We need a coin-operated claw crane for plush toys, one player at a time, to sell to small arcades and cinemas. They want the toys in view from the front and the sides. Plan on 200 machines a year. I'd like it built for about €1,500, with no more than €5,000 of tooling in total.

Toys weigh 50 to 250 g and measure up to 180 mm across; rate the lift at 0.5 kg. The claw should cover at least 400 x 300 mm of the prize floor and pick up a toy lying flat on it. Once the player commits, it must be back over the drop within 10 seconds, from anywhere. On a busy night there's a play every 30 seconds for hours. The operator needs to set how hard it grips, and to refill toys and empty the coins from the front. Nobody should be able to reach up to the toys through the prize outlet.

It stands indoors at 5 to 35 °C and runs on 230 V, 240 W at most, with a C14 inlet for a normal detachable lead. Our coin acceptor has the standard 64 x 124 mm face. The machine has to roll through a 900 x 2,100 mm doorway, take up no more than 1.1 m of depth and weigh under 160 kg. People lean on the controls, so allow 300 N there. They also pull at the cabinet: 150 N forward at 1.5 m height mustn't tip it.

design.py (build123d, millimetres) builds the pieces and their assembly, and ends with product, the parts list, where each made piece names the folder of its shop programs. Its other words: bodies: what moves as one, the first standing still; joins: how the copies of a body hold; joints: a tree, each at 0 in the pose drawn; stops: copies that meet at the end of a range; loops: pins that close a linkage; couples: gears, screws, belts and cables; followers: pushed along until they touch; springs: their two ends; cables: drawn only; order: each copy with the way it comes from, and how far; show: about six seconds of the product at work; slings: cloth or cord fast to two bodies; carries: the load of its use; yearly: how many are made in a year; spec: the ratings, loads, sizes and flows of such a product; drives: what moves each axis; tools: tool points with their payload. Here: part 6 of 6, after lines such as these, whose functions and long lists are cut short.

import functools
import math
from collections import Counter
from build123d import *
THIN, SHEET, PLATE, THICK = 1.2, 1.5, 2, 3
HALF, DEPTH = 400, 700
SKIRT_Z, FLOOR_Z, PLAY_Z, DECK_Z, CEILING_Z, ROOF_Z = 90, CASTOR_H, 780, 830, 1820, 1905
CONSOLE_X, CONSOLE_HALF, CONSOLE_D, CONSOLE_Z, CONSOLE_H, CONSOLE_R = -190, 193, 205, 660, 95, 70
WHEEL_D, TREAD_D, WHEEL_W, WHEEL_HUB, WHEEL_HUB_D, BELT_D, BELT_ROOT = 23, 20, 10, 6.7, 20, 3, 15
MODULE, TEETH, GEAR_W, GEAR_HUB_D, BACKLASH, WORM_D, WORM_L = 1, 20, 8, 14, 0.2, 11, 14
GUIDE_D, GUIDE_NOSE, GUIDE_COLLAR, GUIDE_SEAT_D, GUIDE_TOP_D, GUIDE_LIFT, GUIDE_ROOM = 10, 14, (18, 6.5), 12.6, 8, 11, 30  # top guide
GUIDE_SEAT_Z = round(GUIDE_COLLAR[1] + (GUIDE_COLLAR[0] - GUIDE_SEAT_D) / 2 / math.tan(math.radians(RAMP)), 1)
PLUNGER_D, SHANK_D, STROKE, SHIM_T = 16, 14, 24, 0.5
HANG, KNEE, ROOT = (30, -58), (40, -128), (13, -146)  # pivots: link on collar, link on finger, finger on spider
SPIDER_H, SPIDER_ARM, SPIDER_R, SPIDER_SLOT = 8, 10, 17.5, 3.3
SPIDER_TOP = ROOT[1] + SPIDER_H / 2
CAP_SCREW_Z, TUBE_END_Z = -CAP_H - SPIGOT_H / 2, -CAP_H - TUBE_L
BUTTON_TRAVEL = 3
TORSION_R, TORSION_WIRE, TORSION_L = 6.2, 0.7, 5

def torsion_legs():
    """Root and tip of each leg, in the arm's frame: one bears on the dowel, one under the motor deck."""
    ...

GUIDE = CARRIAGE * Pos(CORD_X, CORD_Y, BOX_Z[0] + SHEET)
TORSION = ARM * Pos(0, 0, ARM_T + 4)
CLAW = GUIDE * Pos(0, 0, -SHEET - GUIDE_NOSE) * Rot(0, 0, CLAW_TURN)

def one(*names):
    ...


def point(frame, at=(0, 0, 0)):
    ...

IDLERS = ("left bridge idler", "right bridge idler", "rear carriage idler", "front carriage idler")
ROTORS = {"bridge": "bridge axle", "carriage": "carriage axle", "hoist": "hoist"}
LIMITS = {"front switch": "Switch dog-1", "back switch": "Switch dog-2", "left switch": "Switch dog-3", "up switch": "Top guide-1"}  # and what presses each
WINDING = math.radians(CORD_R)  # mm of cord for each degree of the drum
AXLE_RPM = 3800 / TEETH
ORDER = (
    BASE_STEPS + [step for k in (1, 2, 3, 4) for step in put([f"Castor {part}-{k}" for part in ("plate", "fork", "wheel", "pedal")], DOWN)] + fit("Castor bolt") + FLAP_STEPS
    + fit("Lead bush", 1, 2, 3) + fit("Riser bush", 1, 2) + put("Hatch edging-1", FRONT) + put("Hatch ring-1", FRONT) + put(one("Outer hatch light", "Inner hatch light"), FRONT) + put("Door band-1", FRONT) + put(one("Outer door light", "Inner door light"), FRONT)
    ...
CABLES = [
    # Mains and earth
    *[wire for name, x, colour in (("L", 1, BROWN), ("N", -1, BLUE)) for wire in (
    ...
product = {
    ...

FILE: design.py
    "couples": [
        {"follows": "bridge axle", "drive": "bridge", "between": ["Tyre-1", "Rail-1"], "friction": True},
        {"follows": "carriage axle", "drive": "carriage", "between": ["Tyre-4", "Bridge rod-1"], "friction": True},
        {"follows": "claw", "drive": "hoist", "ratio": WINDING, "drum": "Drum-1"},
        *[{"follows": f"{axis} rotor", "drive": axle, "ratio": TEETH * (-1 if axis == "hoist" else 1), "between": [f"Worm-{k}", f"Worm gear-{k}"]} for k, (axis, axle) in enumerate(ROTORS.items(), 1)],
        *[{"follows": IDLERS[k - 1], "drive": "bridge axle", "between": [f"Wheel-{k + 4}", f"Wheel-{k}"], "belt": f"Belt-{k}"} for k in (1, 2)],
        *[{"follows": IDLERS[k - 1], "drive": "carriage", "between": [f"Tyre-{k + 4}", f"Bridge rod-{5 - k}"], "friction": True} for k in (3, 4)],
    ],
    "followers": [{"joint": "top guide", "between": ["Top guide-1", "Claw cap-1"], "toward": -1},
                  *[{"joint": name, "between": [f"Limit switch lever-{k}", cam], "toward": -1} for k, (name, cam) in enumerate(LIMITS.items(), 1)],
                  {"joint": "down switch", "between": ["Slack switch lever-1", "Arm dowel-1"], "toward": -1}],
    "slings": [["Door stay-1", "cabinet", "glass door"]],
    "springs": [
        {"copy": "Claw spring-1", "from": ["grip", point(CLAW, (0, 0, SPIDER_TOP + SHEET))], "to": ["claw", point(CLAW, (0, 0, TUBE_END_Z))]},
        {"copy": "Guide spring-1", "from": ["top guide", point(GUIDE, (0, 0, GUIDE_SEAT_Z))], "to": ["carriage", point(GUIDE, (0, 0, GUIDE_ROOM))]},
        {"copy": "Arm spring-1", "from": ["slack arm", point(TORSION, torsion_legs()[0][1])], "to": ["carriage", point(TORSION, (*torsion_legs()[1][1], TORSION_L))]},
    ],
    # A motor gives 0.03 N m for good and 0.055 at the driver's limit; through 20:1 at 42% that is 0.25 and 0.46 N m. The bridge's tyres slip at 35 N, the carriage's at 11.
    # The coil pulls 11 N with the claw open, 35 at half stroke, where the fingers meet a prize, and 40 near shut; at 100 C, 7, 26 and 34. It is rated at half stroke, hot and cold
    "drives": [
        {"joint": "bridge", "by": ["Travel motor-1", "Travel motor rotor-1"], "rated": 15, "peak": 25, "speed": round(AXLE_RPM * math.pi * TREAD_D / 60)},
        {"joint": "carriage", "by": ["Travel motor-2", "Travel motor rotor-2"], "rated": 10, "peak": 11, "speed": round(AXLE_RPM * math.pi * TREAD_D / 60)},
        {"joint": "hoist", "by": one("Hoist motor", "Hoist motor rotor"), "rated": 0.25, "peak": 0.45, "speed": 6 * AXLE_RPM, "brake": True},
        {"joint": "grip", "by": one("Claw coil", "Plunger"), "rated": 25, "peak": 35, "speed": 80},
    ],
    "tools": [{"on": "Claw spider-1", "at": point(CLAW, (0, 0, ROOT[1] - SPIDER_H / 2)), "payload_kg": 0.5}],
    "cables": CABLES,
    "order": ORDER,
    "show": [
        {"light": True, "seconds": 0.3},
        {"move": {"joystick.tilt": 8, "carriage": 360, "bridge": 134}, "seconds": 1.4},
        {"move": {"joystick.tilt": 0, "button": BUTTON_TRAVEL}, "seconds": 0.2},
        {"move": {"button": 0, "hoist": 398 / WINDING}, "seconds": 1.3},
        {"move": {"grip": STROKE}, "seconds": 0.4},
        {"move": {"hoist": 0}, "seconds": 1.3},
        {"move": {"carriage": 0, "bridge": 0}, "seconds": 1.4},
        {"move": {"grip": 0}, "seconds": 0.4},
    ],
    "carries": [{"on": ["Console skin-1"], "newtons": 300}, {"on": ["Rail-1", "Rail-2"], "newtons": 200}],
    "spec": {"size": [2 * HALF, DEPTH + CONSOLE_D, ROOF_Z], "grams": 130000, "volts": 230, "watts": 240},  # the mass is an estimate
}
